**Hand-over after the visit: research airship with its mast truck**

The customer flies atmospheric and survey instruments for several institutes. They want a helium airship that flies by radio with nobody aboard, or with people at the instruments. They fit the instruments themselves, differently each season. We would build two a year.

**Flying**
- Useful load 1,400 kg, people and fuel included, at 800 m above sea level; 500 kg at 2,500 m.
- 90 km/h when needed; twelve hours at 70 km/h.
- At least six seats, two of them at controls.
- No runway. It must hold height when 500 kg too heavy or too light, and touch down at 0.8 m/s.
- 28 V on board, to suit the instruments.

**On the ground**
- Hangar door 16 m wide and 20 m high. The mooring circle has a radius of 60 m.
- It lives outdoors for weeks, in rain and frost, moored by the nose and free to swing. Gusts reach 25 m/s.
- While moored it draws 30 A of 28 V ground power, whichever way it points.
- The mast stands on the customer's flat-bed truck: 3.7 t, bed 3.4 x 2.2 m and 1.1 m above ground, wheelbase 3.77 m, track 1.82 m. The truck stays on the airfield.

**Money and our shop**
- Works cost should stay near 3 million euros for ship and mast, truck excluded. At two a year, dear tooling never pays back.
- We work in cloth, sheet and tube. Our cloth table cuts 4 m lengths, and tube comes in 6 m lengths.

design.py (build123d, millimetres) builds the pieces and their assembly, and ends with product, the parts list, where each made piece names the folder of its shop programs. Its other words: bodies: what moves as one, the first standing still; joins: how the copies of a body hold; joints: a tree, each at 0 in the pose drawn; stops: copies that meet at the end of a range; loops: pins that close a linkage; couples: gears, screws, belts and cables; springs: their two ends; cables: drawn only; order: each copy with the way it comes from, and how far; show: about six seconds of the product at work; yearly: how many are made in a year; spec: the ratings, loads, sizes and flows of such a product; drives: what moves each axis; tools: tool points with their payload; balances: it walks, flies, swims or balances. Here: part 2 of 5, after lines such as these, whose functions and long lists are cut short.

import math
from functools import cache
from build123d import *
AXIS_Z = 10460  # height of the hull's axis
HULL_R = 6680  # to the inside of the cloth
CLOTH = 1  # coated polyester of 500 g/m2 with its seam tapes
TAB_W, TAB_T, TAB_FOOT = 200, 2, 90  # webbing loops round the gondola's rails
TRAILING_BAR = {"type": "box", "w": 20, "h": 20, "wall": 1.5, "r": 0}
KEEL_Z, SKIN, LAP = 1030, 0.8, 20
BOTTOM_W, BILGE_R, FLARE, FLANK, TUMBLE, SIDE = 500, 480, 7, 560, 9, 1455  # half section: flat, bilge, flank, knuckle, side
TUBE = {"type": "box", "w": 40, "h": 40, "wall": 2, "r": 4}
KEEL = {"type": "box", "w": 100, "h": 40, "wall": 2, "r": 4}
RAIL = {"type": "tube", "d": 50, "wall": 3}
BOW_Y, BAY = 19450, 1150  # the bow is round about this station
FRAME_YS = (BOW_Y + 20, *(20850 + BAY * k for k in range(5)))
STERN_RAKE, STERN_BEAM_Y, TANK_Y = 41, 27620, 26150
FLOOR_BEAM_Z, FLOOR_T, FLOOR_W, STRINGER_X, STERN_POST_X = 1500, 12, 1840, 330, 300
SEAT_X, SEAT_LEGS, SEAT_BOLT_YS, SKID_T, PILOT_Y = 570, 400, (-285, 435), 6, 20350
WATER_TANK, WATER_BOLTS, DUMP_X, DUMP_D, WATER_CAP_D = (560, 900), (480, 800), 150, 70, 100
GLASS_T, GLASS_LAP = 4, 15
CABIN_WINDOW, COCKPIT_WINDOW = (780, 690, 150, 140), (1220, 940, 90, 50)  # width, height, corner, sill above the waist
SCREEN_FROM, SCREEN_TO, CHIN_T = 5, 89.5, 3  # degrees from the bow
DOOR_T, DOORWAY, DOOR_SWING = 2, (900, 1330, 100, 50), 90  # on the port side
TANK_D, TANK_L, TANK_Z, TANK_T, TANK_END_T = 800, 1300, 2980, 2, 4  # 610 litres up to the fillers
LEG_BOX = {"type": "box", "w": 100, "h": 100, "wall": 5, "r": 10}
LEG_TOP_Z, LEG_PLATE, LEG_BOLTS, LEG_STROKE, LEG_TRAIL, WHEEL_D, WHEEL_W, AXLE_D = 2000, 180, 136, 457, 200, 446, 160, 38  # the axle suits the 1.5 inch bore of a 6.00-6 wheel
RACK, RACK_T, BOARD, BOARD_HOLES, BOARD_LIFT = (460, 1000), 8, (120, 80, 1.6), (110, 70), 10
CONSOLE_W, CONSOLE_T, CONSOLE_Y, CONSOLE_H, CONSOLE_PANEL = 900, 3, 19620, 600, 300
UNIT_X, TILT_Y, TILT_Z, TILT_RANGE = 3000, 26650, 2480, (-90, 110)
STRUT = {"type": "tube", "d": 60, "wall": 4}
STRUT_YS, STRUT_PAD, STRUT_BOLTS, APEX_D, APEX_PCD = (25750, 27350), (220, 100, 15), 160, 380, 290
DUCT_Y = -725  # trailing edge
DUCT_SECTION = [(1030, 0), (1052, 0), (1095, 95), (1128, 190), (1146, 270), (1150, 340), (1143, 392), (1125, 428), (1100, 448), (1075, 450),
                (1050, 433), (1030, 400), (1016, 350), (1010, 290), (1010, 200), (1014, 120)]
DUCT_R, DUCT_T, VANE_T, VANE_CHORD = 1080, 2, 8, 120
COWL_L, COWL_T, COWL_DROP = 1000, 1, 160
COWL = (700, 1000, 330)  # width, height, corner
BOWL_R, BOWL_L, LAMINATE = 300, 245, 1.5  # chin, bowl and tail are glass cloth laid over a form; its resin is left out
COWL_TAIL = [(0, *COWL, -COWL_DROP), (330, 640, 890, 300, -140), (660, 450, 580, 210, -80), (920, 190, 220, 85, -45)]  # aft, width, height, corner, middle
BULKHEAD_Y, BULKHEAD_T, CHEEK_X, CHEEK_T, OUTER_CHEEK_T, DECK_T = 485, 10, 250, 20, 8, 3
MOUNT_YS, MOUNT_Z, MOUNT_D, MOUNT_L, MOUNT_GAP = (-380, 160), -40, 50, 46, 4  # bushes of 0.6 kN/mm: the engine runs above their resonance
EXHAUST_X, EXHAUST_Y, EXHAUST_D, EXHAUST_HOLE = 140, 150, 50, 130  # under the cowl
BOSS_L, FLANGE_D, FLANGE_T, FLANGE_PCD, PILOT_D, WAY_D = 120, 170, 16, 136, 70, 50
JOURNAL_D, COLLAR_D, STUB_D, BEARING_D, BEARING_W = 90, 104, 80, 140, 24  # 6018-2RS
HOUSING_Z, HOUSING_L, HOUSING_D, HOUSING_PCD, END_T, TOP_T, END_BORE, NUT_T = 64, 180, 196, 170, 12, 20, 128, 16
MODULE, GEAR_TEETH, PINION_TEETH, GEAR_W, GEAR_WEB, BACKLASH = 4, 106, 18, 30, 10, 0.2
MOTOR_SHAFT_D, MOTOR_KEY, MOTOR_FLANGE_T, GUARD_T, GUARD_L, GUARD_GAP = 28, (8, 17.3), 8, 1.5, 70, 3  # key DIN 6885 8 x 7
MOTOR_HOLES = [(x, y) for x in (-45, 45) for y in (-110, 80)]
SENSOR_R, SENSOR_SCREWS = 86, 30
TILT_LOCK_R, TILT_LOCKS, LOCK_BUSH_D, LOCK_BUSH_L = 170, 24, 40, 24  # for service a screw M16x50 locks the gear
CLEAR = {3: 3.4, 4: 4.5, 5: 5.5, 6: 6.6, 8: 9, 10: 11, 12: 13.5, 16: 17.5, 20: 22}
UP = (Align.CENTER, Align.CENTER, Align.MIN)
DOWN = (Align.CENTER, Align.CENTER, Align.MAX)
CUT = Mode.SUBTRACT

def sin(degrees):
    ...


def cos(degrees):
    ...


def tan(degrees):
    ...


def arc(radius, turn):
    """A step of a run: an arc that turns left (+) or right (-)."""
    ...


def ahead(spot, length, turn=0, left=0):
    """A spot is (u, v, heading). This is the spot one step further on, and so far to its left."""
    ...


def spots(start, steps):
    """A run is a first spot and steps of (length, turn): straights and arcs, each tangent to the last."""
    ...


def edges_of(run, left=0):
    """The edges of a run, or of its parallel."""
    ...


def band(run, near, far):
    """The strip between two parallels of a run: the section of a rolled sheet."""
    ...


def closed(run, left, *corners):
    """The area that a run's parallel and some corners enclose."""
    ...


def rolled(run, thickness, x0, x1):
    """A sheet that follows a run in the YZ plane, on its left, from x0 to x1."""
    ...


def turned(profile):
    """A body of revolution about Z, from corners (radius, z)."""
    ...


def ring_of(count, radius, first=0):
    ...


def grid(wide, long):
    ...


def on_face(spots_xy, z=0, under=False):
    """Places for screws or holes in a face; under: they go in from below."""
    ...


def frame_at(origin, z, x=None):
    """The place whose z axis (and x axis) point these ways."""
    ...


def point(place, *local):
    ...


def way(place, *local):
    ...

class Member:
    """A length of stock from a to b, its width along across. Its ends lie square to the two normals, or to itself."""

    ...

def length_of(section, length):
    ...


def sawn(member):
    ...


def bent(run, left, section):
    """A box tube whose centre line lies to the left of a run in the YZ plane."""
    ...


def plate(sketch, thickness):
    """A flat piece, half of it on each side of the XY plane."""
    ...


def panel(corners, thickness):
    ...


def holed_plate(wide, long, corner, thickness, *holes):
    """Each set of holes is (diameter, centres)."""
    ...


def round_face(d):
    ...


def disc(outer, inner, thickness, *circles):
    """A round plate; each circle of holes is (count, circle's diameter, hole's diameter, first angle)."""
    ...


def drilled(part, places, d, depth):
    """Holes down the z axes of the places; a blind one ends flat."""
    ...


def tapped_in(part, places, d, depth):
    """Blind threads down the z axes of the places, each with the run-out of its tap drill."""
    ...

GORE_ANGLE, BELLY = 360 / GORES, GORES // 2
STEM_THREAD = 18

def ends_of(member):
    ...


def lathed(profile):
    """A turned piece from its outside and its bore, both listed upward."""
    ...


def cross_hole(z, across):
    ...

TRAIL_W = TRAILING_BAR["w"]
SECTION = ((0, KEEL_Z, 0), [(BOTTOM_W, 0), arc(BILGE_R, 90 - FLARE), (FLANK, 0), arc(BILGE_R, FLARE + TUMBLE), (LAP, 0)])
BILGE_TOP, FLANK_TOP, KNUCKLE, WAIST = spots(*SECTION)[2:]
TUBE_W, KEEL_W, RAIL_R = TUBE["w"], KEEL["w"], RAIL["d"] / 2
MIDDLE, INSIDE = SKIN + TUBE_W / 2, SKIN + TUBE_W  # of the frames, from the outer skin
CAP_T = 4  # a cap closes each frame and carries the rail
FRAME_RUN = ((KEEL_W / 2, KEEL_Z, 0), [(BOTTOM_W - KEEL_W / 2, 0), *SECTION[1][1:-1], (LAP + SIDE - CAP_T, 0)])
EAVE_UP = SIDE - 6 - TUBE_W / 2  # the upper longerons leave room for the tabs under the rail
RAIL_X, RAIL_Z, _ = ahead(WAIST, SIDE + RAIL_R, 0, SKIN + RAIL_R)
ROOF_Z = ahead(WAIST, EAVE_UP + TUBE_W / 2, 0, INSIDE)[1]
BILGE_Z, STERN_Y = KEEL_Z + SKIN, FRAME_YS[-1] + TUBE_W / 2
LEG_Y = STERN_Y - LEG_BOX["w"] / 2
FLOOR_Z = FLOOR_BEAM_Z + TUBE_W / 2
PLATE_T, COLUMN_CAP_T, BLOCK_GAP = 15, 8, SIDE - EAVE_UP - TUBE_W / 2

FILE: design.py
LOW_PAD_UP, STAY_X, RAIL_BLOCK_YS = -70, 745, (TANK_Y, 26850)


def on_side(y, up, left=0, spot=WAIST):
    """A place on the port side: x aft, y up the side, z outward."""
    x, z, heading = ahead(spot, up, 0, left)
    return frame_at((x, y, z), (sin(heading), 0, -cos(heading)), (0, 1, 0))


def wall_x(spot, z, left):
    x, level, heading = ahead(spot, 0, 0, left)
    return x + (z - level) / tan(heading)


def stern_y(z):
    return STERN_Y + (z - BILGE_Z) * tan(STERN_RAKE)


def cross_beam(spot, z, start=None):
    """From the starboard frame, or from start, to the port frame."""
    x, across, up = wall_x(spot, z, INSIDE), sin(spot[2]), -cos(spot[2])
    return Member(TUBE, (start or -x, 0, z), (x, 0, z), (0, 0, 1), None if start else (across, 0, -up), (across, 0, up))


def hoop_run(top):
    radius = wall_x(WAIST, top - KEEL["r"], SKIN + 0.1 + KEEL["r"]) + KEEL["r"] - KEEL_W / 2
    return (0, -radius, 0), [arc(radius, 180)]


SILL_Z = WAIST[1] + TUBE_W / 2
STERN_OUT = Vector(0, cos(STERN_RAKE), -sin(STERN_RAKE))
KEEL_BAR = length_of(KEEL, LEG_Y - LEG_BOX["w"] / 2 - BOW_Y)
LEG_COLUMN = length_of(LEG_BOX, LEG_TOP_Z - BILGE_Z)
COCKPIT_LONGERON, CABIN_LONGERON = (length_of(TUBE, b - a - TUBE_W) for a, b in zip(FRAME_YS[:2], FRAME_YS[1:]))
WAIST_STUB = length_of(TUBE, round(stern_y(WAIST[1] - TUBE_W) - STERN_Y, -1))
EAVE_BOOM = length_of(TUBE, STERN_BEAM_Y + TUBE_W / 2 - STERN_Y)
RAIL_Y, RAIL_BAR = BOW_Y - 30, length_of(RAIL, 4140)
FLOOR_BEAM, LEG_BRACE = cross_beam(FLANK_TOP, FLOOR_BEAM_Z), cross_beam(FLANK_TOP, FLOOR_BEAM_Z, LEG_BOX["w"] / 2)
STRUT_BRACE = cross_beam(FLANK_TOP, ahead(FLANK_TOP, LOW_PAD_UP)[1], LEG_BOX["w"] / 2)  # behind the low struts' pads
LEG_STAY = Member(TUBE, (24, 0, LEG_TOP_Z + COLUMN_CAP_T), (STAY_X, 0, ROOF_Z - TUBE_W), (1, 0, 0), (0, 0, 1), (0, 0, 1))  # it takes the landing load up to the rails
ROOF_BEAM = cross_beam(WAIST, ROOF_Z - TUBE_W / 2)
STERN_POST = Member(TUBE, *[(0, stern_y(z) - TUBE_W / 2 / cos(STERN_RAKE), z) for z in (BILGE_Z + TUBE_W / 2 / sin(STERN_RAKE), ROOF_Z - TUBE_W)], (0, 1, 0), (0, 1, 0), (0, 0, 1))
BOW_PILLAR = Member(TUBE, *[(0, BOW_Y - wall_x(WAIST, z, MIDDLE + 0.5), z) for z in (SILL_Z, ROOF_Z - TUBE_W)], (0, 1, 0), (0, 0, 1), (0, 0, 1))
SILL_HOOP, BROW_HOOP = hoop_run(SILL_Z), hoop_run(ROOF_Z)


def make_frame():
    return bent(FRAME_RUN, MIDDLE, TUBE)


def make_keel():
    return sawn(KEEL_BAR)


def make_leg_column():
    return sawn(LEG_COLUMN)


def make_cockpit_longeron():
    return sawn(COCKPIT_LONGERON)


def make_cabin_longeron():
    return sawn(CABIN_LONGERON)


def make_waist_stub():
    return sawn(WAIST_STUB)


def make_eave_boom():
    return sawn(EAVE_BOOM)


def make_rail():
    return sawn(RAIL_BAR)


def make_floor_beam():
    return sawn(FLOOR_BEAM)


def make_leg_brace():
    return sawn(LEG_BRACE)


def make_strut_brace():
    return sawn(STRUT_BRACE)


def make_leg_stay():
    return sawn(LEG_STAY)


def make_column_cap():
    return holed_plate(LEG_BOX["w"], LEG_BOX["h"], LEG_BOX["r"], COLUMN_CAP_T)


def make_roof_beam():
    return sawn(ROOF_BEAM)


def make_stern_post():
    return sawn(STERN_POST)


def make_bow_pillar():
    return sawn(BOW_PILLAR)


def make_sill_hoop():
    return bent(SILL_HOOP, 0, KEEL)


def make_brow_hoop():
    return bent(BROW_HOOP, 0, KEEL)


PAD_SCREWS = [(-STRUT_BOLTS / 2, 0), (STRUT_BOLTS / 2, 0)]
PAD_UP = SIDE + RAIL_R - 30
PADS = [*(on_side(y, PAD_UP, SKIN - STRUT_PAD[2] / 2) for y in STRUT_YS), on_side(FRAME_YS[-1], LOW_PAD_UP, SKIN - STRUT_PAD[2] / 2, FLANK_TOP)]


def make_frame_cap():
    return holed_plate(TUBE_W, TUBE_W, TUBE["r"], CAP_T)


def make_keel_cap():
    return holed_plate(KEEL_W, KEEL["h"], KEEL["r"], CAP_T)


def make_rail_block():
    return holed_plate(TUBE_W, TUBE_W, TUBE["r"], BLOCK_GAP)


def make_rail_cap():
    return plate(round_face(RAIL["d"]), CAP_T)


def make_pad():
    return holed_plate(*STRUT_PAD[:2], 10, STRUT_PAD[2], (12, PAD_SCREWS))


def make_leg_plate():
    return holed_plate(LEG_PLATE, LEG_PLATE, 10, PLATE_T, (12, grid(LEG_BOLTS, LEG_BOLTS)), (LEG_BOX["w"] - 12, [(0, 0)]))


# The tabs hang square under the first gores beside the belly.
TAB_DROP = RAIL_X * sin(GORE_ANGLE) + (AXIS_Z - RAIL_Z) * cos(GORE_ANGLE) - HULL_R - CLOTH
TAB_FOLD, TAB_R = 6, RAIL_R + 0.05
TAB_RUN = ((TAB_R + TAB_FOLD + TAB_FOOT, TAB_DROP, 180),
           [(TAB_FOOT, 0), arc(TAB_FOLD, 90), (TAB_DROP - TAB_FOLD, 0), arc(TAB_R, -180), (TAB_DROP - TAB_FOLD, 0), arc(TAB_FOLD, 90), (TAB_FOOT, 0)])


def make_loop_tab():
    return rolled(TAB_RUN, TAB_T, -TAB_W / 2, TAB_W / 2)


# ---------------------------------------------------------------- gondola skin, bonded to the frame
SKIN_SEAM_Y, SEAM_GAP, BOND = FRAME_YS[3], 0.4, 0.1  # the last is the glue line of a lap
BAY_YS = [(a + b) / 2 for a, b in zip(FRAME_YS, FRAME_YS[1:])]  # cockpit, door, three cabin bays
ROOF_W = 2 * round(wall_x(WAIST, ROOF_Z, INSIDE) - 4)
GLAND_D = 60  # for the looms
SIDE_GLAND, ROOF_GLAND = (STRUT_YS[1] - 250, SIDE - 130), (-600, 25100)
NAVIGATION_AERIAL, AERIAL_X, AERIAL_Y, AERIAL_WAY_D = (-300, BAY_YS[1]), 300, (BOW_Y + SKIN_SEAM_Y) / 2, 12  # one on the roof, two under the bilge


def make_fore_bilge_skin():
    """One hole lies under a water tank's outlet, the other drains the bilge."""
    half = (SKIN_SEAM_Y - BOW_Y) / 2
    skin = drilled(rolled(SECTION, SKIN, -half, half), on_face([(side * (half - BAY / 2), DUMP_X) for side in (-1, 1)], KEEL_Z + 5), DUMP_D, 10)
    return drilled(skin, on_face([(0, AERIAL_X)], KEEL_Z + 5), AERIAL_WAY_D, 10)  # for the aerial's lead


def aft_bilge_skin(side):
    """In the piece y is outward; x runs forward on the port side (1) and aft on the starboard side (-1)."""
    along = lambda y: side * (SKIN_SEAM_Y - y)
    low = ahead(FLANK_TOP, LOW_PAD_UP)
    stern = Plane((along(STERN_Y - SEAM_GAP), 0, BILGE_Z), z_dir=(side * STERN_OUT.Y, 0, -STERN_OUT.Z))
    strips = [Face.extrude(Plane.YZ * edge, (along(stern_y(SILL_Z)), 0, 0)).split(stern) for edge in edges_of(SECTION, SKIN / 2)]
    with BuildPart() as skin:
        thicken(strips, SKIN / 2, both=True)
        with Locations((along(LEG_Y), 0, KEEL_Z)):
            Box(LEG_PLATE + 4, LEG_PLATE + 4, 10, mode=CUT)
        with Locations(*[(along(y), DUMP_X, KEEL_Z) for y in BAY_YS[3:]]):
            Cylinder(DUMP_D / 2, 10, mode=CUT)
        with Locations(Pos(along(FRAME_YS[-1]), *low[:2]) * Rot(low[2], 0, 0)):
            Box(STRUT_PAD[0] + 4, STRUT_PAD[1] + 4, 10, mode=CUT)
    return skin.part


def make_port_aft_bilge_skin():
    return aft_bilge_skin(1)


def make_starboard_aft_bilge_skin():
    return aft_bilge_skin(-1)


def side_skin(front, back, *openings):
    """A flat side between two stations; x counts from the bow's station. An opening is (station, size)."""
    with BuildSketch() as outline:
        with Locations((front - BOW_Y, 0)):
            Rectangle(back - front, SIDE, align=(Align.MIN, Align.MIN))
        for y, (wide, high, corner, sill) in openings:
            with Locations((y - BOW_Y, sill + high / 2)):
                RectangleRounded(wide, high, corner, mode=CUT)
    return plate(outline.sketch, SKIN)


def make_cockpit_side():
    return side_skin(BOW_Y, FRAME_YS[1], (BAY_YS[0], COCKPIT_WINDOW))


def make_blank_side():
    return side_skin(*FRAME_YS[1:3])


def make_door_surround():
    holes = [(BAY_YS[1] - BOW_Y + x, DOOR_UP + y) for x, y in POST_SCREWS]
    return drilled(side_skin(*FRAME_YS[1:3], (BAY_YS[1], DOORWAY)), on_face(holes, SKIN), CLEAR[5], 2 * SKIN)


def make_cabin_side():
    return side_skin(FRAME_YS[2], FRAME_YS[-1], *[(y, CABIN_WINDOW) for y in BAY_YS[2:]])


def make_aft_side():
    edge = lambda up: (stern_y(ahead(WAIST, up)[1]) - SEAM_GAP - BOW_Y, up)
    with BuildSketch() as outline:
        Polygon((FRAME_YS[-1] - BOW_Y, 0), edge(0), edge(SIDE), (FRAME_YS[-1] - BOW_Y, SIDE), align=None)
        with Locations(*[(y - BOW_Y, PAD_UP) for y in STRUT_YS]):
            Rectangle(STRUT_PAD[0] + 4, STRUT_PAD[1] + 4, mode=CUT)
        with Locations((SIDE_GLAND[0] - BOW_Y, SIDE_GLAND[1])):
            Circle(GLAND_D / 2, mode=CUT)
        with Locations((TANK_Y - BOW_Y, (TANK_Z + TANK_PORT - WAIST[1]) / cos(TUMBLE))):
            Circle(FILLER_D / 2 + 11, mode=CUT)  # the filler's cap lies flush in it
    return plate(outline.sketch, SKIN)


def pane(wide, high, corner, _):
    with BuildSketch() as outline:
        RectangleRounded(wide + 2 * GLASS_LAP, high + 2 * GLASS_LAP, corner + GLASS_LAP)
    return plate(outline.sketch, GLASS_T)


def make_cockpit_window():
    return pane(*COCKPIT_WINDOW)


def make_cabin_window():
    return pane(*CABIN_WINDOW)


def grommet(bore, sheet):
    r = GLAND_D / 2
    return turned([(bore / 2, -5), (r + 0.5, -5), (r + 1.5, -sheet / 2), (r, -sheet / 2), (r, sheet / 2), (r + 1.5, sheet / 2), (r + 0.5, 5), (bore / 2, 5)])


def make_grommet():
    return grommet(GLAND_D - 8, SKIN)


def make_radio_aerial():
    return turned([(0, 0), (30, 0), (30, 8), (8, 14), (6, 250), (0, 250)])


def make_navigation_aerial():
    """It looks up through the hull, and its foot shuts the hole for its lead."""
    return turned([(0, 0), (50, 0), (50, 15), (35, 40), (0, 40)])


def make_stern_plate():
    """One half; y runs up the slope from the keel."""
    run = (SECTION[0], [*SECTION[1][:-1], ((ROOF_Z - KNUCKLE[1]) / cos(TUMBLE), 0)])
    half = closed(run, 0, (0, ROOF_Z)).translate((0, -BILGE_Z, 0)).transform_geometry(Matrix([[1, 0, 0, 0], [0, 1 / cos(STERN_RAKE), 0, 0], [0, 0, 1, 0]]))
    with BuildPart() as stern:
        extrude(Face(half.outer_wire()), amount=SKIN / 2, both=True)
        split(bisect_by=Plane((0, 3, 0), z_dir=(0, 1, 0)))
    return stern.part


def roof(front, back, bow=False, glands=()):
    with BuildSketch() as outline:
        with Locations((0, (front + back) / 2 - BOW_Y)):
            Rectangle(ROOF_W, back - front)
        if bow:
            Circle(ROOF_W / 2)
        for x, y in glands:
            with Locations((x, y - BOW_Y)):
                Circle(GLAND_D / 2, mode=CUT)
    return plate(outline.sketch, SKIN)


def make_fore_roof():
    return roof(BOW_Y, FRAME_YS[2], bow=True, glands=[NAVIGATION_AERIAL])


def make_cabin_roof():
    return roof(FRAME_YS[2], FRAME_YS[-1], glands=[ROOF_GLAND])


def make_aft_roof():
    return roof(FRAME_YS[-1], round(stern_y(ROOF_Z) - 2))


def bow_strip(up, high, near, far, spread, corner=0):
    """A piece of the bow's cone, with its middle toward +y."""
    with BuildPart() as strip:
        revolve(Plane.XZ.rotated((0, 0, 90 - spread / 2)) * band((ahead(WAIST, up), [(high, 0)]), near, far), Axis.Z, spread)
        if corner:
            fillet(strip.edges().sort_by(SortBy.LENGTH)[:4], corner)
    return strip.part


SCREEN_MIDDLE, SCREEN_SPREAD = (SCREEN_FROM - 1 + SCREEN_TO) / 2, SCREEN_TO - SCREEN_FROM + 1


def make_bow_skin():
    """The openings run out at the first frame."""
    _, high, corner, sill = COCKPIT_WINDOW
    opening, middle = bow_strip(sill, high, -5, 5, 100, corner), SCREEN_FROM + 50
    with BuildPart() as skin:
        add(bow_strip(-LAP, LAP + SIDE, 0, SKIN, 180))
        with PolarLocations(0, 2, -middle, 2 * middle, endpoint=True):
            add(opening, mode=CUT)
    return skin.part


def make_windscreen():
    _, high, _, sill = COCKPIT_WINDOW
    return bow_strip(sill - GLASS_LAP, high + 2 * GLASS_LAP, SKIN + BOND, SKIN + BOND + GLASS_T, SCREEN_SPREAD)


def chin_body(left, past=0):
    """What the chin encloses: half a turn about Z toward +y, and a lap over the skins."""
    run = (SECTION[0], [*SECTION[1][:-1], (LAP + 1 + past, 0)])
    half = Plane.XZ * closed(run, left, (0, ahead(spots(*run)[-1], 0, 0, left)[1]))
    with BuildPart() as body:
        revolve(half, Axis.Z, 180)
        extrude([half, half.rotate(Axis.Z, 180)], amount=LAP + past, dir=(0, -1, 0))
    return body.part


def make_chin():
    with BuildPart() as chin:
        add(chin_body(-BOND - CHIN_T))
        add(chin_body(-BOND, 5), mode=CUT)
        split(bisect_by=Plane.XY.offset(WAIST[1]), keep=Keep.BOTTOM)
    return chin.part


# ---------------------------------------------------------------- door: the origin is the middle of the doorway, z outward from the skin
DOOR_W, DOOR_H = DOORWAY[0] + 2 * LAP, DOORWAY[1] + 2 * LAP
DOOR_WINDOW, DOOR_WINDOW_UP = (600, 560, 120, 0), 150
LATCH_AT, SPINDLE_D, SQUARE, CAM_T, CAM_DROP = (DOORWAY[0] / 2 - 40, -100), 16, 10, 3, SKIN + 0.9
HINGE_R, HINGE_L, HINGE_PITCH, LEAF_T = 6, 80, 900, 3
DOOR_AXIS = (-DOOR_W / 2 - 10, DOOR_T + LEAF_T + 2)  # x, z
DOOR_UP, DOOR_POST_T, STILE_X, DOOR_RAIL_Y = DOORWAY[3] + DOORWAY[1] / 2, 6, 330, 480
FRAME_LEAF_HOLES, DOOR_LEAF_HOLES = [(-26, -25), (-26, 25)], [(39, -10), (39, 10)]
POST_SCREWS, DOOR_SCREWS = ([(DOOR_AXIS[0] + x, side * HINGE_PITCH / 2 + y) for side in (-1, 1) for x, y in holes] for holes in (FRAME_LEAF_HOLES, DOOR_LEAF_HOLES))
DOOR_STILE, DOOR_RAIL = length_of(TRAILING_BAR, 1240), length_of(TRAILING_BAR, 2 * STILE_X - TRAIL_W)


def make_door_post():
    """Between the longerons, behind the hinges."""
    return holed_plate(TUBE_W, EAVE_UP - TUBE_W, 2, DOOR_POST_T, (5, [(0, y + DOOR_UP - EAVE_UP / 2) for _, y in POST_SCREWS]))


def make_door_stile():
    return sawn(DOOR_STILE)


def make_door_rail():
    return sawn(DOOR_RAIL)


def make_door():
    with BuildSketch() as outline:
        RectangleRounded(DOOR_W, DOOR_H, DOORWAY[2] + LAP)
        with Locations((0, DOOR_WINDOW_UP)):
            RectangleRounded(*DOOR_WINDOW[:3], mode=CUT)
        with Locations(LATCH_AT):
            Circle(SPINDLE_D / 2 + 0.2, mode=CUT)
        with Locations(*DOOR_SCREWS):
            Circle(CLEAR[5] / 2, mode=CUT)
    return plate(outline.sketch, DOOR_T)


def make_door_window():
    return pane(*DOOR_WINDOW)


def make_hinge_frame_leaf():
    """About the y axis. The block on it stops the door square to the side."""
    with BuildPart() as leaf:
        with BuildSketch(Plane.XZ):
            Polygon((-36, -DOOR_AXIS[1]), (-HINGE_R - 1, -DOOR_AXIS[1]), (-HINGE_R - 1, HINGE_R + 2), (0, HINGE_R + 2), (0, HINGE_R + 9), (-14, HINGE_R + 9), (-16, LEAF_T - DOOR_AXIS[1]), (-36, LEAF_T - DOOR_AXIS[1]), align=None)
        extrude(amount=HINGE_L / 2, both=True)
        with Locations(*[Pos(0, side * (HINGE_L / 2 - 10), 0) * Rot(90, 0, 0) for side in (-1, 1)]):
            Cylinder(HINGE_R, 20)
            Box(HINGE_R + 2, HINGE_R, 20, align=(Align.MAX, Align.CENTER, Align.CENTER))
        Cylinder(HINGE_R / 2, HINGE_L, rotation=(90, 0, 0))
    return drilled(leaf.part, on_face(FRAME_LEAF_HOLES), CLEAR[5], 10)


def make_hinge_door_leaf():
    with BuildPart() as leaf:
        with BuildSketch(Plane.XZ):
            Circle(HINGE_R)
            Rectangle(45, DOOR_AXIS[1] - DOOR_T, align=(Align.MIN, Align.MAX))
            Circle(HINGE_R / 2 + 0.05, mode=CUT)
        extrude(amount=HINGE_L / 2 - 20.2, both=True)
    return drilled(leaf.part, on_face(DOOR_LEAF_HOLES), CLEAR[5], 10)


def make_door_handle():
    with BuildPart() as handle:
        add(turned([(0, -CAM_DROP), (SPINDLE_D / 2, -CAM_DROP), (SPINDLE_D / 2, DOOR_T), (20, DOOR_T), (20, 6), (10, 10), (10, 45), (0, 45)]))
        with BuildSketch(Plane.XY.offset(33)):
            SlotOverall(110, 22)
        extrude(amount=14)
        with Locations((0, 0, -CAM_DROP)):
            Box(SQUARE, SQUARE, CAM_T - 0.2, align=DOWN)
        Cylinder(3, 24, mode=CUT)
    return handle.part


CAM_RUN = ((62, 0, 180), [(105, 0), arc(2 * CAM_T, 90), (28, 0)])


def make_latch_cam():
    """Its tail is bent inward, to open the door from inside."""
    with BuildPart() as cam:
        add(rolled(CAM_RUN, CAM_T, -16, 16))
        fillet(cam.edges().filter_by(Axis.Z).group_by(Axis.Y)[-1], 10)
        fillet(cam.edges().filter_by(Axis.Y).group_by(Axis.Z)[0], 6)
        Box(SQUARE + 0.2, SQUARE + 0.2, 4 * CAM_T, mode=CUT)
    return cam.part


def make_friction_washer():
    """Squeezed by 15%."""
    return disc(24, SPINDLE_D + 0.5, 2)


# ---------------------------------------------------------------- floor, seats, tanks
SKID_HOLES = [(side * SEAT_LEGS / 2, y) for side in (-1, 1) for y in SEAT_BOLT_YS]
SEAT_SCREWS = [(side * SEAT_X + x, y) for side in (-1, 1) for x, y in SKID_HOLES]
RACK_X, RACK_SCREWS = -620, grid(RACK[0] - 40, RACK[1] - 40)
CONSOLE_FOOT = 90
CONSOLE_SCREWS = [(CONSOLE_W * k / 20, 30) for k in (-9, -3, 3, 9)]
COCKPIT_NUTS = [*((x, y + PILOT_Y) for x, y in SEAT_SCREWS), *((x + RACK_X, y + BAY_YS[1]) for x, y in RACK_SCREWS), *((x, y + CONSOLE_Y) for x, y in CONSOLE_SCREWS)]
TEE_NUT_D, FLOOR_WAY = 10, (-280, BAY_YS[1] - 300)


def make_tee_nut():
    """Its four prongs are left out."""
    return turned([(4, -9.5), (TEE_NUT_D / 2, -9.5), (TEE_NUT_D / 2, 0), (11, 0), (11, 1.5), (4, 1.5)])


def make_cockpit_floor():
    """y counts from the bow's station."""
    with BuildSketch() as outline:
        Rectangle(FLOOR_W, FRAME_YS[2] - BOW_Y, align=(Align.CENTER, Align.MIN))
        with Locations(*[(x, y - BOW_Y) for x, y in COCKPIT_NUTS]):
            Circle(TEE_NUT_D / 2, mode=CUT)
        with Locations((FLOOR_WAY[0], FLOOR_WAY[1] - BOW_Y)):
            Circle(18, mode=CUT)  # for the dump valves' leads
    return plate(outline.sketch, FLOOR_T)


def make_cabin_floor():
    """The notch clears the leg's column; the water tank is filled through the middle hole."""
    with BuildSketch() as outline:
        Rectangle(FLOOR_W, BAY)
        with Locations((0, BAY / 2)):
            RectangleRounded(LEG_BOX["w"] + 20, 2 * LEG_BOX["w"], 10, mode=CUT)
        Circle(WATER_CAP_D / 2, mode=CUT)
        with Locations(*SEAT_SCREWS):
            Circle(TEE_NUT_D / 2, mode=CUT)
        with Locations(*grid(*WATER_BOLTS)):
            Circle(CLEAR[8] / 2, mode=CUT)
    return plate(outline.sketch, FLOOR_T)


def make_seat():
    with BuildPart() as seat:
        with BuildSketch(Plane.YZ):
            Polygon((-250, 330), (250, 300), (400, 1000), (320, 1020), (170, 430), (-250, 450), align=None)
            fillet(vertices(), 30)
        extrude(amount=240, both=True)
        with GridLocations(SEAT_LEGS, SEAT_LEGS, 2, 2):
            Cylinder(15, 340, align=UP)
        with Locations(*[(side * SEAT_LEGS / 2, sum(SEAT_BOLT_YS) / 2) for side in (-1, 1)]):
            Box(36, SEAT_BOLT_YS[1] - SEAT_BOLT_YS[0] + 40, SKID_T, align=UP)
    return drilled(seat.part, on_face(SKID_HOLES, SKID_T), CLEAR[8], SKID_T)


WATER_H = FLOOR_Z - BILGE_Z - KEEL["h"]


def make_water_tank():
    with BuildPart() as tank:
        with BuildSketch():
            RectangleRounded(*WATER_TANK, 40)
        extrude(amount=-WATER_H)
        with BuildSketch(Plane.XY.offset(-20)):
            RectangleRounded(WATER_TANK[0] - 8, WATER_TANK[1] - 8, 36)
        extrude(amount=24 - WATER_H, mode=CUT)
        with Locations(*grid(*WATER_BOLTS)):
            Cylinder(4, 16, align=DOWN, mode=CUT)
        add(turned([(36, 0), (46, 0), (46, -12), (36, -12)]), mode=CUT)  # round its cap
        with Locations(*[(side * DUMP_X, 0, -WATER_H) for side in (-1, 1)]):
            Cylinder(25, KEEL["h"] - 3, align=DOWN)  # dump valve and overflow
    return tank.part


TANK_RUN = ((0, -TANK_D / 2, 0), [arc(TANK_D / 2, 359.9)])
TANK_EAR = ROOF_Z - TUBE_W - STRUT_PAD[1] / 2 - TANK_Z
FILLER_D, COCK_D, TANK_PORT = 60, 20, TANK_D / 2 - 60


def make_fuel_tank_shell():
    return rolled(TANK_RUN, TANK_T, -TANK_L / 2, TANK_L / 2)


def make_fuel_tank_end():
    with BuildSketch() as outline:
        Circle(TANK_D / 2 + 5)
        with Locations((0, TANK_EAR - 100)):
            RectangleRounded(STRUT_PAD[0], 270, 25)
        with Locations(*[(x, TANK_EAR) for x, _ in PAD_SCREWS]):
            Circle(CLEAR[12] / 2, mode=CUT)
        for y, d in ((TANK_PORT, FILLER_D), (-TANK_PORT, COCK_D)):
            with Locations((0, y)):
                Circle(d / 2 + 0.1, mode=CUT)
    return plate(outline.sketch, TANK_END_T)


def tank_fitting(d, high):
    return turned([(0, -TANK_END_T), (d / 2, -TANK_END_T), (d / 2, 0), (d / 2 + 8, 0), (d / 2 + 8, 4), (d / 2, 6), (d / 2, high - 15), (d / 2 + 5, high - 15), (d / 2 + 5, high), (0, high)])


def make_filler():
    return tank_fitting(FILLER_D, 210)


def make_fuel_cock():
    return tank_fitting(COCK_D, 60)


EAR_T = 3
UNITS = {"Battery": ((250, 260, 220), [(-80, 330)]), "Outlet box": ((100, 120, 80), [(150, 330)]), "Breaker box": ((160, 120, 90), [(-100, 100)]), "Contactor": ((70, 60, 70), [(130, 100)]),
         "Tilt driver": ((130, 90, 45), [(-105, -60), (105, -60)]), "Navigation unit": ((90, 70, 50), [(-130, -220)]), "Radio modem": ((130, 90, 35), [(105, -220)])}  # size, places
BOARD_SPOTS = [(140 * k, -390) for k in (-1, 0, 1)]


def unit_ears(name):
    return [(side * (UNITS[name][0][0] / 2 + 10), 0) for side in (-1, 1)]


def make_unit(name):
    wide, long, high = UNITS[name][0]
    with BuildPart() as unit:
        Box(wide, long, high, align=UP)
        chamfer(unit.edges().group_by(Axis.Z)[-1], 4)
        Box(wide + 40, long / 2, EAR_T, align=UP)
        with Locations((0, -long / 2, high / 2)):
            Box(wide / 2, 20, 16)  # the socket
        with Locations(*unit_ears(name)):
            Cylinder(CLEAR[5] / 2, EAR_T, align=UP, mode=CUT)
    return unit.part


def make_rack_plate():
    ears = [(x + u, y + v) for name, (_, places) in UNITS.items() for x, y in places for u, v in unit_ears(name)]
    return holed_plate(*RACK, 15, RACK_T, (CLEAR[8], RACK_SCREWS), (5, ears), (3, [(x + u, y + v) for x, y in BOARD_SPOTS for u, v in grid(*BOARD_HOLES)]))


def make_control_board():
    with BuildPart() as board:
        with BuildSketch():
            Rectangle(*BOARD[:2])
            with Locations(*grid(*BOARD_HOLES)):
                Circle(1.6, mode=CUT)
        extrude(amount=BOARD[2])
    return board.part


def make_board_spacer():
    return turned([(1.6, 0), (3, 0), (3, BOARD_LIFT), (1.6, BOARD_LIFT)])


CONSOLE_BEND = 2 * CONSOLE_T
CONSOLE_RUN = ((0, 0, 0), [(CONSOLE_FOOT, 0), arc(CONSOLE_BEND, 90), (CONSOLE_H, 0), arc(CONSOLE_BEND, 45), (CONSOLE_PANEL, 0), arc(CONSOLE_BEND, 90), (40, 0)])
PANEL_MIDDLE = ahead(spots(*CONSOLE_RUN)[4], CONSOLE_PANEL / 2)
DASH = Pos(0, *PANEL_MIDDLE[:2]) * Rot(PANEL_MIDDLE[2] - 180, 0, 0)  # z out of the panel, y down it
DISPLAYS, STICK, LEVER, STOP_AT, STOP_HOLE = [(-270, 0), (270, 0)], (-65, 70), (75, 70), (0, -70), 22.3
DASH_SCREWS = [(-30, 0), (30, 0)]


def make_console():
    console = drilled(rolled(CONSOLE_RUN, CONSOLE_T, -CONSOLE_W / 2, CONSOLE_W / 2), on_face(CONSOLE_SCREWS, 5), CLEAR[8], 10)
    console = drilled(console, [DASH * Pos(x + u, y + v, 1) for x, y in (*DISPLAYS, STICK, LEVER) for u, v in DASH_SCREWS], CLEAR[5], 6)
    return drilled(console, [DASH * Pos(*at, 1) for at in (STOP_AT, *DISPLAYS, STICK, LEVER)], STOP_HOLE, 6)  # for the button, and for the others' leads


def make_display():
    with BuildPart() as display:
        Box(300, 220, 35, align=UP)
        with Locations((0, 0, 35)):
            Box(264, 184, 4, mode=CUT)
        with Locations(*DASH_SCREWS):
            Cylinder(2.5, 12, align=UP, mode=CUT)
    return display.part


def make_control_stick():
    with BuildPart() as stick:
        Box(90, 90, 30, align=UP)
        add(turned([(0, 30), (32, 30), (12, 60), (16, 80), (20, 150), (12, 165), (0, 165)]))
        with Locations(*DASH_SCREWS):
            Cylinder(2.5, 12, align=UP, mode=CUT)
    return stick.part


def make_thrust_lever():
    """It stays where it is put. The wheel in its grip, which sets the tilt, is left out."""
    with BuildPart() as lever:
        Box(76, 90, 30, align=UP)
        Box(12, 24, 110, align=UP)
        with Locations((0, 0, 110)):
            Cylinder(16, 50, rotation=(0, 90, 0))
        with Locations(*DASH_SCREWS):
            Cylinder(2.5, 12, align=UP, mode=CUT)
    return lever.part


def make_stop_button():
    return turned([(0, -13), (11, -13), (11, 0), (14.75, 0), (14.75, 11), (9, 11), (9, 20), (20, 20), (20, 30), (17, 36), (10, 39), (0, 39)])


def make_stop_nut():
    return turned([(11, -CONSOLE_T), (14.5, -CONSOLE_T), (14.5, -CONSOLE_T - 6), (11, -CONSOLE_T - 6)])


def make_stop_contacts():
    with BuildPart() as contacts:
        with Locations((0, 0, -13)):
            Box(29.5, 29.5, 6, align=DOWN)
            Box(19.7, 38, 34, align=DOWN)
    return contacts.part


# ---------------------------------------------------------------- landing leg: the origin is under the leg plate
LEG_Z, OLEO_FLANGE_T, PISTON_D, LUG_W, LUG_H, ARM_T = BILGE_Z - PLATE_T, 16, 60, 70, 160, 12
LUG_TOP = -OLEO_FLANGE_T - LEG_STROKE - 5
LUG_BOLT_ZS = (LUG_TOP - 30, LUG_TOP - LUG_H + 30)
AXLE_Z, WHEEL_X = WHEEL_D / 2 - LEG_Z, LUG_W / 2 + ARM_T + 0.5
AXLE = length_of({"type": "round", "d": AXLE_D}, 2 * (WHEEL_X + WHEEL_W + 0.5))


def make_oleo_cylinder():
    top = 240 + LEG_STROKE + 60
    with BuildPart() as cylinder:
        with Locations((0, 0, -OLEO_FLANGE_T / 2)):
            add(holed_plate(LEG_PLATE, LEG_PLATE, 10, OLEO_FLANGE_T, (CLEAR[12], grid(LEG_BOLTS, LEG_BOLTS)), (PISTON_D + 0.1, [(0, 0)])))
        add(turned([(PISTON_D / 2 + 0.05, 0), (42, 0), (42, 900), (0, 900), (0, top), (36, top), (36, 240), (PISTON_D / 2 + 0.05, 240)]))
    return cylinder.part


def make_oleo_piston():
    with BuildPart() as piston:
        add(turned([(0, LUG_TOP), (PISTON_D / 2, LUG_TOP), (PISTON_D / 2, 240), (35.95, 240), (35.95, 300), (0, 300)]))
        with Locations((0, 0, LUG_TOP)):
            Box(LUG_W, LUG_W, LUG_H, align=DOWN)
    return drilled(piston.part, [cross_hole(z, LUG_W) for z in LUG_BOLT_ZS], CLEAR[16], LUG_W)


def make_trailing_arm():
    """x is aft and y up."""
    with BuildSketch() as outline:
        Polygon((-LUG_W / 2, LUG_TOP), (-LUG_W / 2, LUG_TOP - LUG_H), (LEG_TRAIL - 25, AXLE_Z - 55), (LEG_TRAIL + 62, AXLE_Z - 20), (LUG_W / 2 + 10, LUG_TOP), align=None)
        fillet(vertices(), 15)
        with Locations(*[(0, z) for z in LUG_BOLT_ZS]):
            Circle(CLEAR[16] / 2, mode=CUT)
        with Locations((LEG_TRAIL, AXLE_Z)):
            Circle(AXLE_D / 2 + 0.1, mode=CUT)
    return plate(outline.sketch, ARM_T)


def make_axle():
    return tapped_in(sawn(AXLE), ends_of(AXLE), 8, STEM_THREAD)


def tyre(outer, rim, wide):
    deep = (outer - rim) / 2
    half = [(rim / 2, 0.14 * wide), (rim / 2 + 0.3 * deep, 0.01 * wide), (rim / 2 + 0.65 * deep, 0.01 * wide), (rim / 2 + 0.9 * deep, 0.12 * wide), (outer / 2, 0.3 * wide)]
    return turned([*half, *((r, wide - z) for r, z in half[::-1])])


def rim(outer, bore, wide, hub=32):
    half = [(bore / 2, 0), (hub, 0), (hub + 8, 0.35 * wide), (outer / 2 - 15, 0.35 * wide), (outer / 2 - 5, 0.14 * wide), (outer / 2, 0.14 * wide)]
    return turned([*half, *((r, wide - z) for r, z in half[::-1])])


def make_leg_tyre():
    return tyre(WHEEL_D, WHEEL_D / 2.5, WHEEL_W)


def make_leg_wheel():
    return rim(WHEEL_D / 2.5, AXLE_D + 0.1, WHEEL_W)


# ---------------------------------------------------------------- swivel
FLANGE_SCREWS, HOUSING_SCREWS = ring_of(6, FLANGE_PCD / 2), ring_of(6, HOUSING_PCD / 2)
SENSOR_HOLES = [(side * SENSOR_SCREWS / 2, SENSOR_R) for side in (-1, 1)]
HOUSING_END = HOUSING_Z + HOUSING_L
THREAD_END, STUB_END, PILOT_L = HOUSING_END + NUT_T + 2, HOUSING_END + 46, 8
BOSS_THREAD, HOUSING_THREAD = 24, 22
JOURNAL_FIT, JOURNAL_END = JOURNAL_D + 0.02, HOUSING_END - 6  # ground to m5
TRUNNION_PROFILE = ([(PILOT_D / 2 - 1, -PILOT_L), (PILOT_D / 2 - 0.03, 1 - PILOT_L), (PILOT_D / 2 - 0.03, 0), (FLANGE_D / 2 - 1, 0), (FLANGE_D / 2, 1), (FLANGE_D / 2, FLANGE_T), (COLLAR_D / 2 - 0.03, FLANGE_T),
                     (COLLAR_D / 2 - 0.03, HOUSING_Z - 1), (COLLAR_D / 2 - 1, HOUSING_Z), (JOURNAL_FIT / 2, HOUSING_Z), (JOURNAL_FIT / 2, JOURNAL_END), (JOURNAL_D / 2, JOURNAL_END + 1),
                     (JOURNAL_D / 2, THREAD_END - 1), (JOURNAL_D / 2 - 1, THREAD_END),
                     (STUB_D / 2, THREAD_END), (STUB_D / 2, STUB_END - 1), (STUB_D / 2 - 1, STUB_END)],
                    [(WAY_D / 2 + 1, -PILOT_L), (WAY_D / 2, 1 - PILOT_L), (WAY_D / 2, STUB_END - 1), (WAY_D / 2 + 1, STUB_END)])  # thread M90 x 2 for a nut to DIN 981


def sleeve(outer, inner, z0, z1):
    """Outside and bore of a plain ring, each end with a lead-in."""
    return [[(d / 2 + edge, z0), (d / 2, z0 + 1), (d / 2, z1 - 1), (d / 2 + edge, z1)] for d, edge in ((outer, -1), (inner, 1))]


BOSS_PROFILE = sleeve(FLANGE_D, PILOT_D, -BOSS_L, 0)
HOUSING_PROFILE = sleeve(HOUSING_D, BEARING_D, HOUSING_Z, HOUSING_END)
SPACER_PROFILE = sleeve(BEARING_D - 0.2, END_BORE - 2, HOUSING_Z + BEARING_W, HOUSING_END - BEARING_W)
HOUSING_HOLES = [*on_face(HOUSING_SCREWS, HOUSING_Z, under=True), *on_face(HOUSING_SCREWS, HOUSING_END)]


def make_trunnion():
    return drilled(lathed(TRUNNION_PROFILE), on_face(FLANGE_SCREWS, FLANGE_T), CLEAR[12], FLANGE_T)


def make_boss():
    return tapped_in(lathed(BOSS_PROFILE), on_face(FLANGE_SCREWS), 12, BOSS_THREAD)


def make_housing():
    return tapped_in(lathed(HOUSING_PROFILE), HOUSING_HOLES, 10, HOUSING_THREAD)


def make_bearing_spacer():
    return lathed(SPACER_PROFILE)


def race(play):
    r = COLLAR_D / 2 + 2 + play
    return [(r, 0), (r, 6), (r - 3, BEARING_W / 2), (r, BEARING_W - 6), (r, BEARING_W)]

def make_bearing_inner():
    return turned([(JOURNAL_D / 2, 0), *race(0), (JOURNAL_D / 2, BEARING_W)])


def make_bearing_outer():
    """With its balls and seals."""
    seal, edge = END_BORE / 2 - 1, race(0.05)
    return turned([(BEARING_D / 2, 0), (seal, 0), (seal, 1), (edge[0][0], 1), *edge[1:-1], (edge[0][0], BEARING_W - 1), (seal, BEARING_W - 1), (seal, BEARING_W), (BEARING_D / 2, BEARING_W)])


def make_shaft_nut():
    with BuildPart() as nut:
        add(turned([(JOURNAL_D / 2, 0), (54, 0), (60, 4), (60, NUT_T), (JOURNAL_D / 2, NUT_T)]))
        with PolarLocations(60, 4):
            Box(8, 10, 3 * NUT_T, mode=CUT)
    return nut.part


SENSOR_Z, SENSOR_H = HOUSING_END + TOP_T, 24


def make_encoder_ring():
    return turned([(STUB_D / 2, THREAD_END), (61, THREAD_END), (61, THREAD_END + 15), (STUB_D / 2, THREAD_END + 15)])


def make_encoder_head():
    with BuildPart() as head:
        with Locations((0, 78, SENSOR_Z)):
            Box(42, 32, SENSOR_H, align=UP)
    return drilled(head.part, on_face(SENSOR_HOLES, SENSOR_Z + SENSOR_H), CLEAR[4], SENSOR_H)


def end_plate(outline, thickness, *holes):
    """It closes a housing and holds the outer ring of a bearing."""
    with BuildSketch() as face:
        add(outline)
        Circle(END_BORE / 2, mode=CUT)
        for d, centres in ((CLEAR[10], HOUSING_SCREWS), *holes):
            with Locations(*centres):
                Circle(d / 2, mode=CUT)
    return plate(face.sketch, thickness)


# ---------------------------------------------------------------- tilt drive: the pinion lies toward -y of the swivel
CENTRES = MODULE * (GEAR_TEETH + PINION_TEETH) / 2
GEAR_TOP = FLANGE_T + GEAR_WEB
GEAR_FOOT, GEAR_RIM_R, PINION_TOP = GEAR_TOP - GEAR_W, MODULE * GEAR_TEETH / 2 - 20, GEAR_TOP + 4
GEAR_TIP_R, PINION_TIP_R = (MODULE * (teeth + 2) / 2 for teeth in (GEAR_TEETH, PINION_TEETH))
GEAR_PROFILE = ([(GEAR_TIP_R, GEAR_FOOT), (GEAR_TIP_R, GEAR_TOP)], [(GEAR_RIM_R, GEAR_FOOT), (GEAR_RIM_R, FLANGE_T), (COLLAR_D / 2 + 1, FLANGE_T), (COLLAR_D / 2, FLANGE_T + 1), (COLLAR_D / 2, GEAR_TOP)])
PINION_PROFILE = ([(PINION_TIP_R, GEAR_FOOT), (PINION_TIP_R, PINION_TOP)], sleeve(0, MOTOR_SHAFT_D, GEAR_FOOT, PINION_TOP)[1])
MOTOR_SCREWS = [(x, y - CENTRES) for x, y in MOTOR_HOLES]
GUARD_R, GUARD_NOSE_R = GEAR_TIP_R + 10, 130
GUARD_TURN = 180 - math.degrees(math.acos((GUARD_R - GUARD_NOSE_R) / CENTRES))
GUARD_SIDE = (CENTRES * sin(GUARD_TURN), 0)
GUARD_RUN = ((-0.2, GUARD_R, 180), [arc(GUARD_R, GUARD_TURN), GUARD_SIDE, arc(GUARD_NOSE_R, 360 - 2 * GUARD_TURN), GUARD_SIDE, arc(GUARD_R, GUARD_TURN - 0.2)])


def toothed(profile, teeth):
    """Involute teeth of 20 degrees on a turned blank, the first one on +x."""
    pitch = MODULE * teeth / 2
    base, root, tip = pitch * cos(20), pitch - 1.25 * MODULE, pitch + MODULE + 0.5
    involute = lambda r: math.degrees(math.sqrt(max(r * r / base ** 2 - 1, 0)) - math.acos(min(base / r, 1)))
    flank = lambda r, k, side: Vector(r, 0).rotate(Axis.Z, 360 * k / teeth + side * (90 / teeth - math.degrees(BACKLASH / 2 / pitch) + involute(pitch) - involute(r)))
    low, edges = max(base, root), []
    for k in range(teeth):
        for side in (-1, 1):
            edges.append(Edge.make_three_point_arc(*[flank(r, k, side) for r in (low, 0.6 * low + 0.4 * tip, tip)]))
            if root < base:
                edges.append(Edge.make_line(flank(root, k, side), flank(low, k, side)))
        edges += [Edge.make_line(flank(tip, k, -1), flank(tip, k, 1)), Edge.make_line(flank(root, k, 1), flank(root, k + 1, -1))]
    outline = Face(Wire(edges))
    if root < base:
        outline = outline.fillet_2d(0.55 * MODULE, [corner for corner in outline.vertices() if Vector(corner).length < root + 0.01])
    with BuildPart() as wheel:
        add(lathed(profile))
        extrude(outline, amount=2 * GEAR_W, both=True, mode=Mode.INTERSECT)
    return wheel.part


def make_tilt_gear():
    gear = drilled(toothed(GEAR_PROFILE, GEAR_TEETH), on_face(FLANGE_SCREWS, GEAR_TOP), CLEAR[12], GEAR_WEB)
    return drilled(gear, on_face(ring_of(TILT_LOCKS, TILT_LOCK_R), GEAR_TOP), CLEAR[16], GEAR_W)


def make_tilt_pinion():
    with BuildPart() as pinion:
        add(toothed(PINION_PROFILE, PINION_TEETH))
        Box(MOTOR_KEY[1], MOTOR_KEY[0], 4 * GEAR_W, align=(Align.MIN, Align.CENTER, Align.CENTER), mode=CUT)
    return pinion.part


def guard_outline():
    with BuildSketch() as outline:
        with BuildLine():
            corners = [Vector(ahead(spot, 0, 0, -5)[:2]) + Vector(0.2, 0) for spot in spots(*GUARD_RUN)[1:5]]
            ThreePointArc(corners[3], (0, GUARD_R + 5), corners[0])
            ThreePointArc(corners[1], (0, -CENTRES - GUARD_NOSE_R - 5), corners[2])
            Line(*corners[:2])
            Line(*corners[2:])
        make_face()
    return outline.sketch


def make_motor_plate():
    return end_plate(guard_outline(), END_T, (8, MOTOR_SCREWS), (80.4, [(0, -CENTRES)]), (CLEAR[16], [(0, TILT_LOCK_R)]))


def make_lock_bush():
    """Threaded M16. The short screw that shuts it in flight ends clear of the gear."""
    return disc(LOCK_BUSH_D, 16, LOCK_BUSH_L)


def make_gear_guard():
    return rolled(GUARD_RUN, GUARD_T, 0, GUARD_L)


GUARD_END = HOUSING_Z - END_T - GUARD_L


def make_guard_lid():
    """It covers the pinion, and lets the gear through."""
    with BuildSketch() as outline:
        add(guard_outline())
        Circle(GEAR_TIP_R + GUARD_GAP, mode=CUT)
    return plate(outline.sketch, GUARD_T)


def make_guard_disc():
    """It turns with the power unit and shuts the lid. x is aft and y up; an engine mount goes in through the small hole."""
    with BuildSketch() as outline:
        Circle(GUARD_R + GUARD_GAP)
        Circle(FLANGE_D / 2 + 0.1, mode=CUT)
        with Locations((MOUNT_YS[1], MOUNT_Z)):
            Circle(GLAND_D / 2, mode=CUT)
    return plate(outline.sketch, GUARD_T)


def make_blind_grommet():
    return grommet(0, GUARD_T)


def make_gear_motor():
    """About its output shaft, with a spigot of 80; the flange lies on the motor plate. It comes off with its pinion on."""
    with BuildPart() as motor:
        with BuildSketch(Plane.XY.offset(HOUSING_Z)):
            with Locations((0, -15)):
                RectangleRounded(130, 160, 20)
        extrude(amount=105)
        with BuildSketch(Plane.XY.offset(HOUSING_Z)):
            with Locations((0, -15)):
                RectangleRounded(120, 214, 12)
        extrude(amount=MOTOR_FLANGE_T)
        add(turned([(0, HOUSING_Z - 4), (40, HOUSING_Z - 4), (40, HOUSING_Z), (0, HOUSING_Z)]))
        with Locations(frame_at((65, -45, HOUSING_Z + 55), (1, 0, 0))):
            Cylinder(48, 210, align=UP)
        with Locations((0, 0, HOUSING_Z - 4)):
            Cylinder(18.05, 90, align=UP, mode=CUT)
        with Locations((0, 0, HOUSING_Z + 40)):
            Cylinder(30, 20.2, mode=CUT)
    return drilled(motor.part, on_face(MOTOR_HOLES, HOUSING_Z + MOTOR_FLANGE_T), CLEAR[8], MOTOR_FLANGE_T)


def make_gear_motor_shaft():
    r, end, wheel = MOTOR_SHAFT_D / 2 - 0.01, GEAR_FOOT + 0.5, HOUSING_Z + 40
    with BuildPart() as shaft:
        add(turned([(0, end + 20), (4, end + 20), (4, end), (r, end), (r, PINION_TOP), (18, PINION_TOP), (18, wheel - 10), (29, wheel - 10), (29, wheel + 10), (18, wheel + 10), (18, wheel + 45), (0, wheel + 45)]))
        with Locations((MOTOR_KEY[1] - 3.8, 0, (end + PINION_TOP) / 2)):
            Box(7, MOTOR_KEY[0] - 0.04, 28)
    return shaft.part


# ---------------------------------------------------------------- outriggers
SWIVEL_X = CHEEK_X + CHEEK_T + BOSS_L  # from the middle of the cowl
APEX_X = UNIT_X - SWIVEL_X - SENSOR_Z
FOOT_T = 12


def strut(pad, side):
    foot, normal = point(pad, 0, 0, STRUT_PAD[2] / 2 + FOOT_T), way(pad, 0, 0, 1)
    apex = Vector(APEX_X, TILT_Y, TILT_Z) + Vector(0, foot.Y - TILT_Y, foot.Z - TILT_Z).normalized() * APEX_PCD / 2
    a, b, n = (Vector(side * v.X, v.Y, v.Z) for v in (apex, foot, normal))
    return Member(STRUT, a, b, (side, 0, 0), (side, 0, 0), n)


STRUTS = {side: [strut(pad, side) for pad in PADS] for side in (1, -1)}


def make_port_fore_strut():
    return sawn(STRUTS[1][0])


def make_port_aft_strut():
    return sawn(STRUTS[1][1])


def make_port_low_strut():
    return sawn(STRUTS[1][2])


def make_starboard_fore_strut():
    return sawn(STRUTS[-1][0])


def make_starboard_aft_strut():
    return sawn(STRUTS[-1][1])


def make_starboard_low_strut():
    return sawn(STRUTS[-1][2])


def make_strut_foot():
    return holed_plate(*STRUT_PAD[:2], 10, FOOT_T, (CLEAR[12], PAD_SCREWS), (10, [(0, 0)]))  # the middle hole vents the strut


def make_apex_plate():
    return end_plate(round_face(APEX_D), TOP_T, (4, SENSOR_HOLES))


# ---------------------------------------------------------------- engine cradle and duct, welded from aluminium
COWL_W, COWL_H, COWL_R = COWL
CHEEK_TOP, CHEEK_FOOT, BAY_TOP, BAY_FOOT = 205, -180, 200, -540
VANE_ROOT = COWL_W / 2 - CHEEK_X - CHEEK_T  # the inboard vane stands on the inner cheek
COWL_THREAD, COWL_SCREW_Z = 11, BULKHEAD_Y + BULKHEAD_T / 2
CUP_PROFILE = sleeve(70, MOUNT_D, 0, MOUNT_L)
OIL_TANK_SCREWS = [(-CHEEK_X - 45, -200), (CHEEK_X + 45, -200)]


def cowl_screws(z, out):
    """Round a section of the cowl, so far outside hood and pan: one on each corner, and two on each side of the pan."""
    half_w, half_h, reach = COWL_W / 2 - COWL_R, COWL_H / 2 - COWL_R, (COWL_R + out) * cos(45)
    corners = [frame_at((i * (half_w + reach), j * (half_h + reach) - COWL_DROP, z), (i, j, 0), (0, 0, 1)) for i, j in grid(2, 2)]
    return corners + [frame_at((i * (COWL_W / 2 + out), j * 120 - COWL_DROP, z), (i, 0, 0), (0, 0, 1)) for i, j in grid(2, 2)]


def cheek(thickness, *windows):
    """x is aft and y up. A window is (x, y, diameter)."""
    with BuildSketch() as outline:
        with Locations((0, (CHEEK_TOP + CHEEK_FOOT) / 2)):
            Rectangle(2 * BULKHEAD_Y, CHEEK_TOP - CHEEK_FOOT)
        for x, y, d in (*windows, *((x, MOUNT_Z, MOUNT_D + 2) for x in MOUNT_YS)):
            with Locations((x, y)):
                Circle(d / 2, mode=CUT)
    return plate(outline.sketch, thickness)


def make_inner_cheek():
    return cheek(CHEEK_T, (0, 0, PILOT_D), (345, 10, 180))


def make_outer_cheek():
    return cheek(OUTER_CHEEK_T, (-215, 10, 190), (0, 10, 190), (345, 10, 190))


def make_deck():
    """It ties the cheeks' tops, and carries the outer one's thrust across."""
    return holed_plate(2 * CHEEK_X, 2 * BULKHEAD_Y, 2, DECK_T, (200, [(0, 300 * k) for k in (-1, 0, 1)]))


def make_mount_cup():
    return lathed(CUP_PROFILE)


def make_bulkhead():
    with BuildSketch() as outline:
        with Locations((0, -COWL_DROP)):
            RectangleRounded(COWL_W - 2 * COWL_T, COWL_H - 2 * COWL_T, COWL_R - COWL_T)
        with Locations((0, (BAY_TOP + BAY_FOOT) / 2)):
            RectangleRounded(2 * CHEEK_X, BAY_TOP - BAY_FOOT, 120, mode=CUT)
        with Locations(*OIL_TANK_SCREWS):
            Circle(4, mode=CUT)
    return tapped_in(plate(outline.sketch, BULKHEAD_T), cowl_screws(0, 0), 5, COWL_T + COWL_THREAD)


def vane(skin, spine=False):
    """From the fore bulkhead to the duct's trailing edge: x is outward, y aft. A spine runs on under the cowl to the aft bulkhead."""
    root, tip, (lip, ahead_of) = skin - VANE_ROOT, DUCT_SECTION[1][0], DUCT_SECTION[-1]
    clear = LAP + 2 - COWL_L / 2  # of the bowl's lap
    heel = [(skin - 4, VANE_CHORD - BULKHEAD_Y), (skin - 4, BULKHEAD_Y), (root, BULKHEAD_Y)] if spine else [(root, VANE_CHORD - BULKHEAD_Y)]
    return panel([(root, -BULKHEAD_Y), (skin - 2, -BULKHEAD_Y), (skin - 2, clear), (skin + 8, clear), (lip - 60, DUCT_Y - ahead_of), (lip, DUCT_Y - ahead_of), (DUCT_SECTION[0][0], DUCT_Y), (tip, DUCT_Y), (tip, DUCT_Y + VANE_CHORD / 2), (skin + 5, VANE_CHORD - BULKHEAD_Y), *heel], VANE_T)


def make_top_vane():
    return vane(COWL_H / 2 - COWL_DROP, spine=True)


def make_side_vane():
    return vane(COWL_W / 2)


def make_keel_vane():
    return vane(COWL_H / 2 + COWL_DROP, spine=True)


def duct_hollow():
    wall = Wire.make_polygon(DUCT_SECTION).offset_2d(-DUCT_T, kind=Kind.INTERSECTION)
    return [(round(edge.position_at(0).X, 2), round(edge.position_at(0).Y, 2)) for edge in wall.order_edges()]


def make_duct_half():
    """About Z, which points forward from the trailing edge."""
    with BuildPart() as duct:
        revolve(Plane.XZ * Face(Wire.make_polygon(DUCT_SECTION), [Wire.make_polygon(duct_hollow())]), Axis.Z, 180)
    return duct.part


# ---------------------------------------------------------------- cowl
COWL_FLAT, HOOD_WALL, PAN_WALL = (COWL_W - 2 * COWL_R, 0), *((COWL_H / 2 + side * COWL_DROP - COWL_R, 0) for side in (-1, 1))
HOOD_RUN = ((COWL_W / 2, 0, 90), [HOOD_WALL, arc(COWL_R, 90), COWL_FLAT, arc(COWL_R, 90), HOOD_WALL])
PAN_RUN = ((-COWL_W / 2, 0, 270), [PAN_WALL, arc(COWL_R, 90), COWL_FLAT, arc(COWL_R, 90), PAN_WALL])
EXHAUST_LEAN = math.degrees(math.asin((EXHAUST_X - COWL_W / 2 + COWL_R) / COWL_R))
LAP_HOLES = cowl_screws(COWL_SCREW_Z - COWL_L / 2, BOND + LAMINATE)


def cowl_half(run, side):
    """y is outboard; x runs forward on the port side (1) and aft on the starboard side (-1). It is notched for the vanes and the boss; exhaust and some cooling air leave through the pan."""
    with BuildPart() as cowl:
        add(rolled(run, COWL_T, -COWL_L / 2, COWL_L / 2))
        with Locations((side * (BULKHEAD_Y - VANE_CHORD - 2 + COWL_L / 2), 0, 0)):
            for wide, high in ((VANE_T + 3, 2 * COWL_H), (2 * COWL_W, VANE_T + 3)):
                Box(COWL_L, wide, high, mode=CUT)
        with Locations((0, -COWL_W / 2, 0)):
            Cylinder(FLANGE_D / 2 + 3, 100, rotation=(90, 0, 0), mode=CUT)
        with Locations(*[frame_at((0, 0, 0), (1, 0, 0), (0, 1, 0)) * at for end in (-1, 1) for at in cowl_screws(end * COWL_SCREW_Z, 0)]):
            Cylinder(CLEAR[5] / 2, 10, mode=CUT)
        with Locations(Pos(-side * EXHAUST_Y, side * (COWL_W / 2 - COWL_R), -PAN_WALL[0]) * Rot(side * EXHAUST_LEAN, 0, 0) * Pos(0, 0, -COWL_R)):
            Cylinder(EXHAUST_HOLE / 2, 60, mode=CUT)
    return cowl.part


def make_port_hood():
    return cowl_half(HOOD_RUN, 1)


def make_starboard_hood():
    return cowl_half(HOOD_RUN, -1)


def make_port_pan():
    return cowl_half(PAN_RUN, 1)


def make_starboard_pan():
    return cowl_half(PAN_RUN, -1)


def cowl_section(z, out, wide=COWL_W, high=COWL_H, corner=COWL_R, middle=-COWL_DROP):
    with BuildSketch(Plane.XY.offset(z)) as section:
        with Locations((0, middle)):
            RectangleRounded(wide + 2 * out, high + 2 * out, corner + out)
    return section.sketch


def bowl_body(wall, past=0):
    """z is forward, from the front edge of hood and pan."""
    out = BOND + wall
    with BuildPart() as body:
        extrude(cowl_section(-LAP - past, out), amount=LAP + past + BOWL_R + out)
        fillet(body.edges().group_by(Axis.Z)[-1], BOWL_R + out)
        split(bisect_by=Plane.XY.offset(BOWL_L + past), keep=Keep.BOTTOM)
    return body.part


def make_cowl_bowl():
    """Its mouth takes the cooling air in."""
    with BuildPart() as bowl:
        add(bowl_body(LAMINATE))
        add(bowl_body(0, 5), mode=CUT)
    return drilled(bowl.part, [at * Pos(0, 0, 1) for at in LAP_HOLES], CLEAR[5], 5)


def tail_body(wall, past=0):
    """z is aft, from the aft edge of hood and pan."""
    with BuildPart() as body:
        loft([cowl_section(z, BOND + wall * (1 + z / 3500), *size) for z, *size in COWL_TAIL])
        extrude(cowl_section(0, BOND + wall), amount=-LAP - past)
        split(bisect_by=Plane.XY.offset(COWL_TAIL[-1][0] - 10 + past), keep=Keep.BOTTOM)
    return body.part


def make_cowl_tail():
    """Cooling air leaves at its end."""
    with BuildPart() as tail:
        add(tail_body(LAMINATE))
        add(tail_body(0, 5), mode=CUT)
    return drilled(tail.part, [at * Pos(0, 0, 1) for at in LAP_HOLES], CLEAR[5], 5)
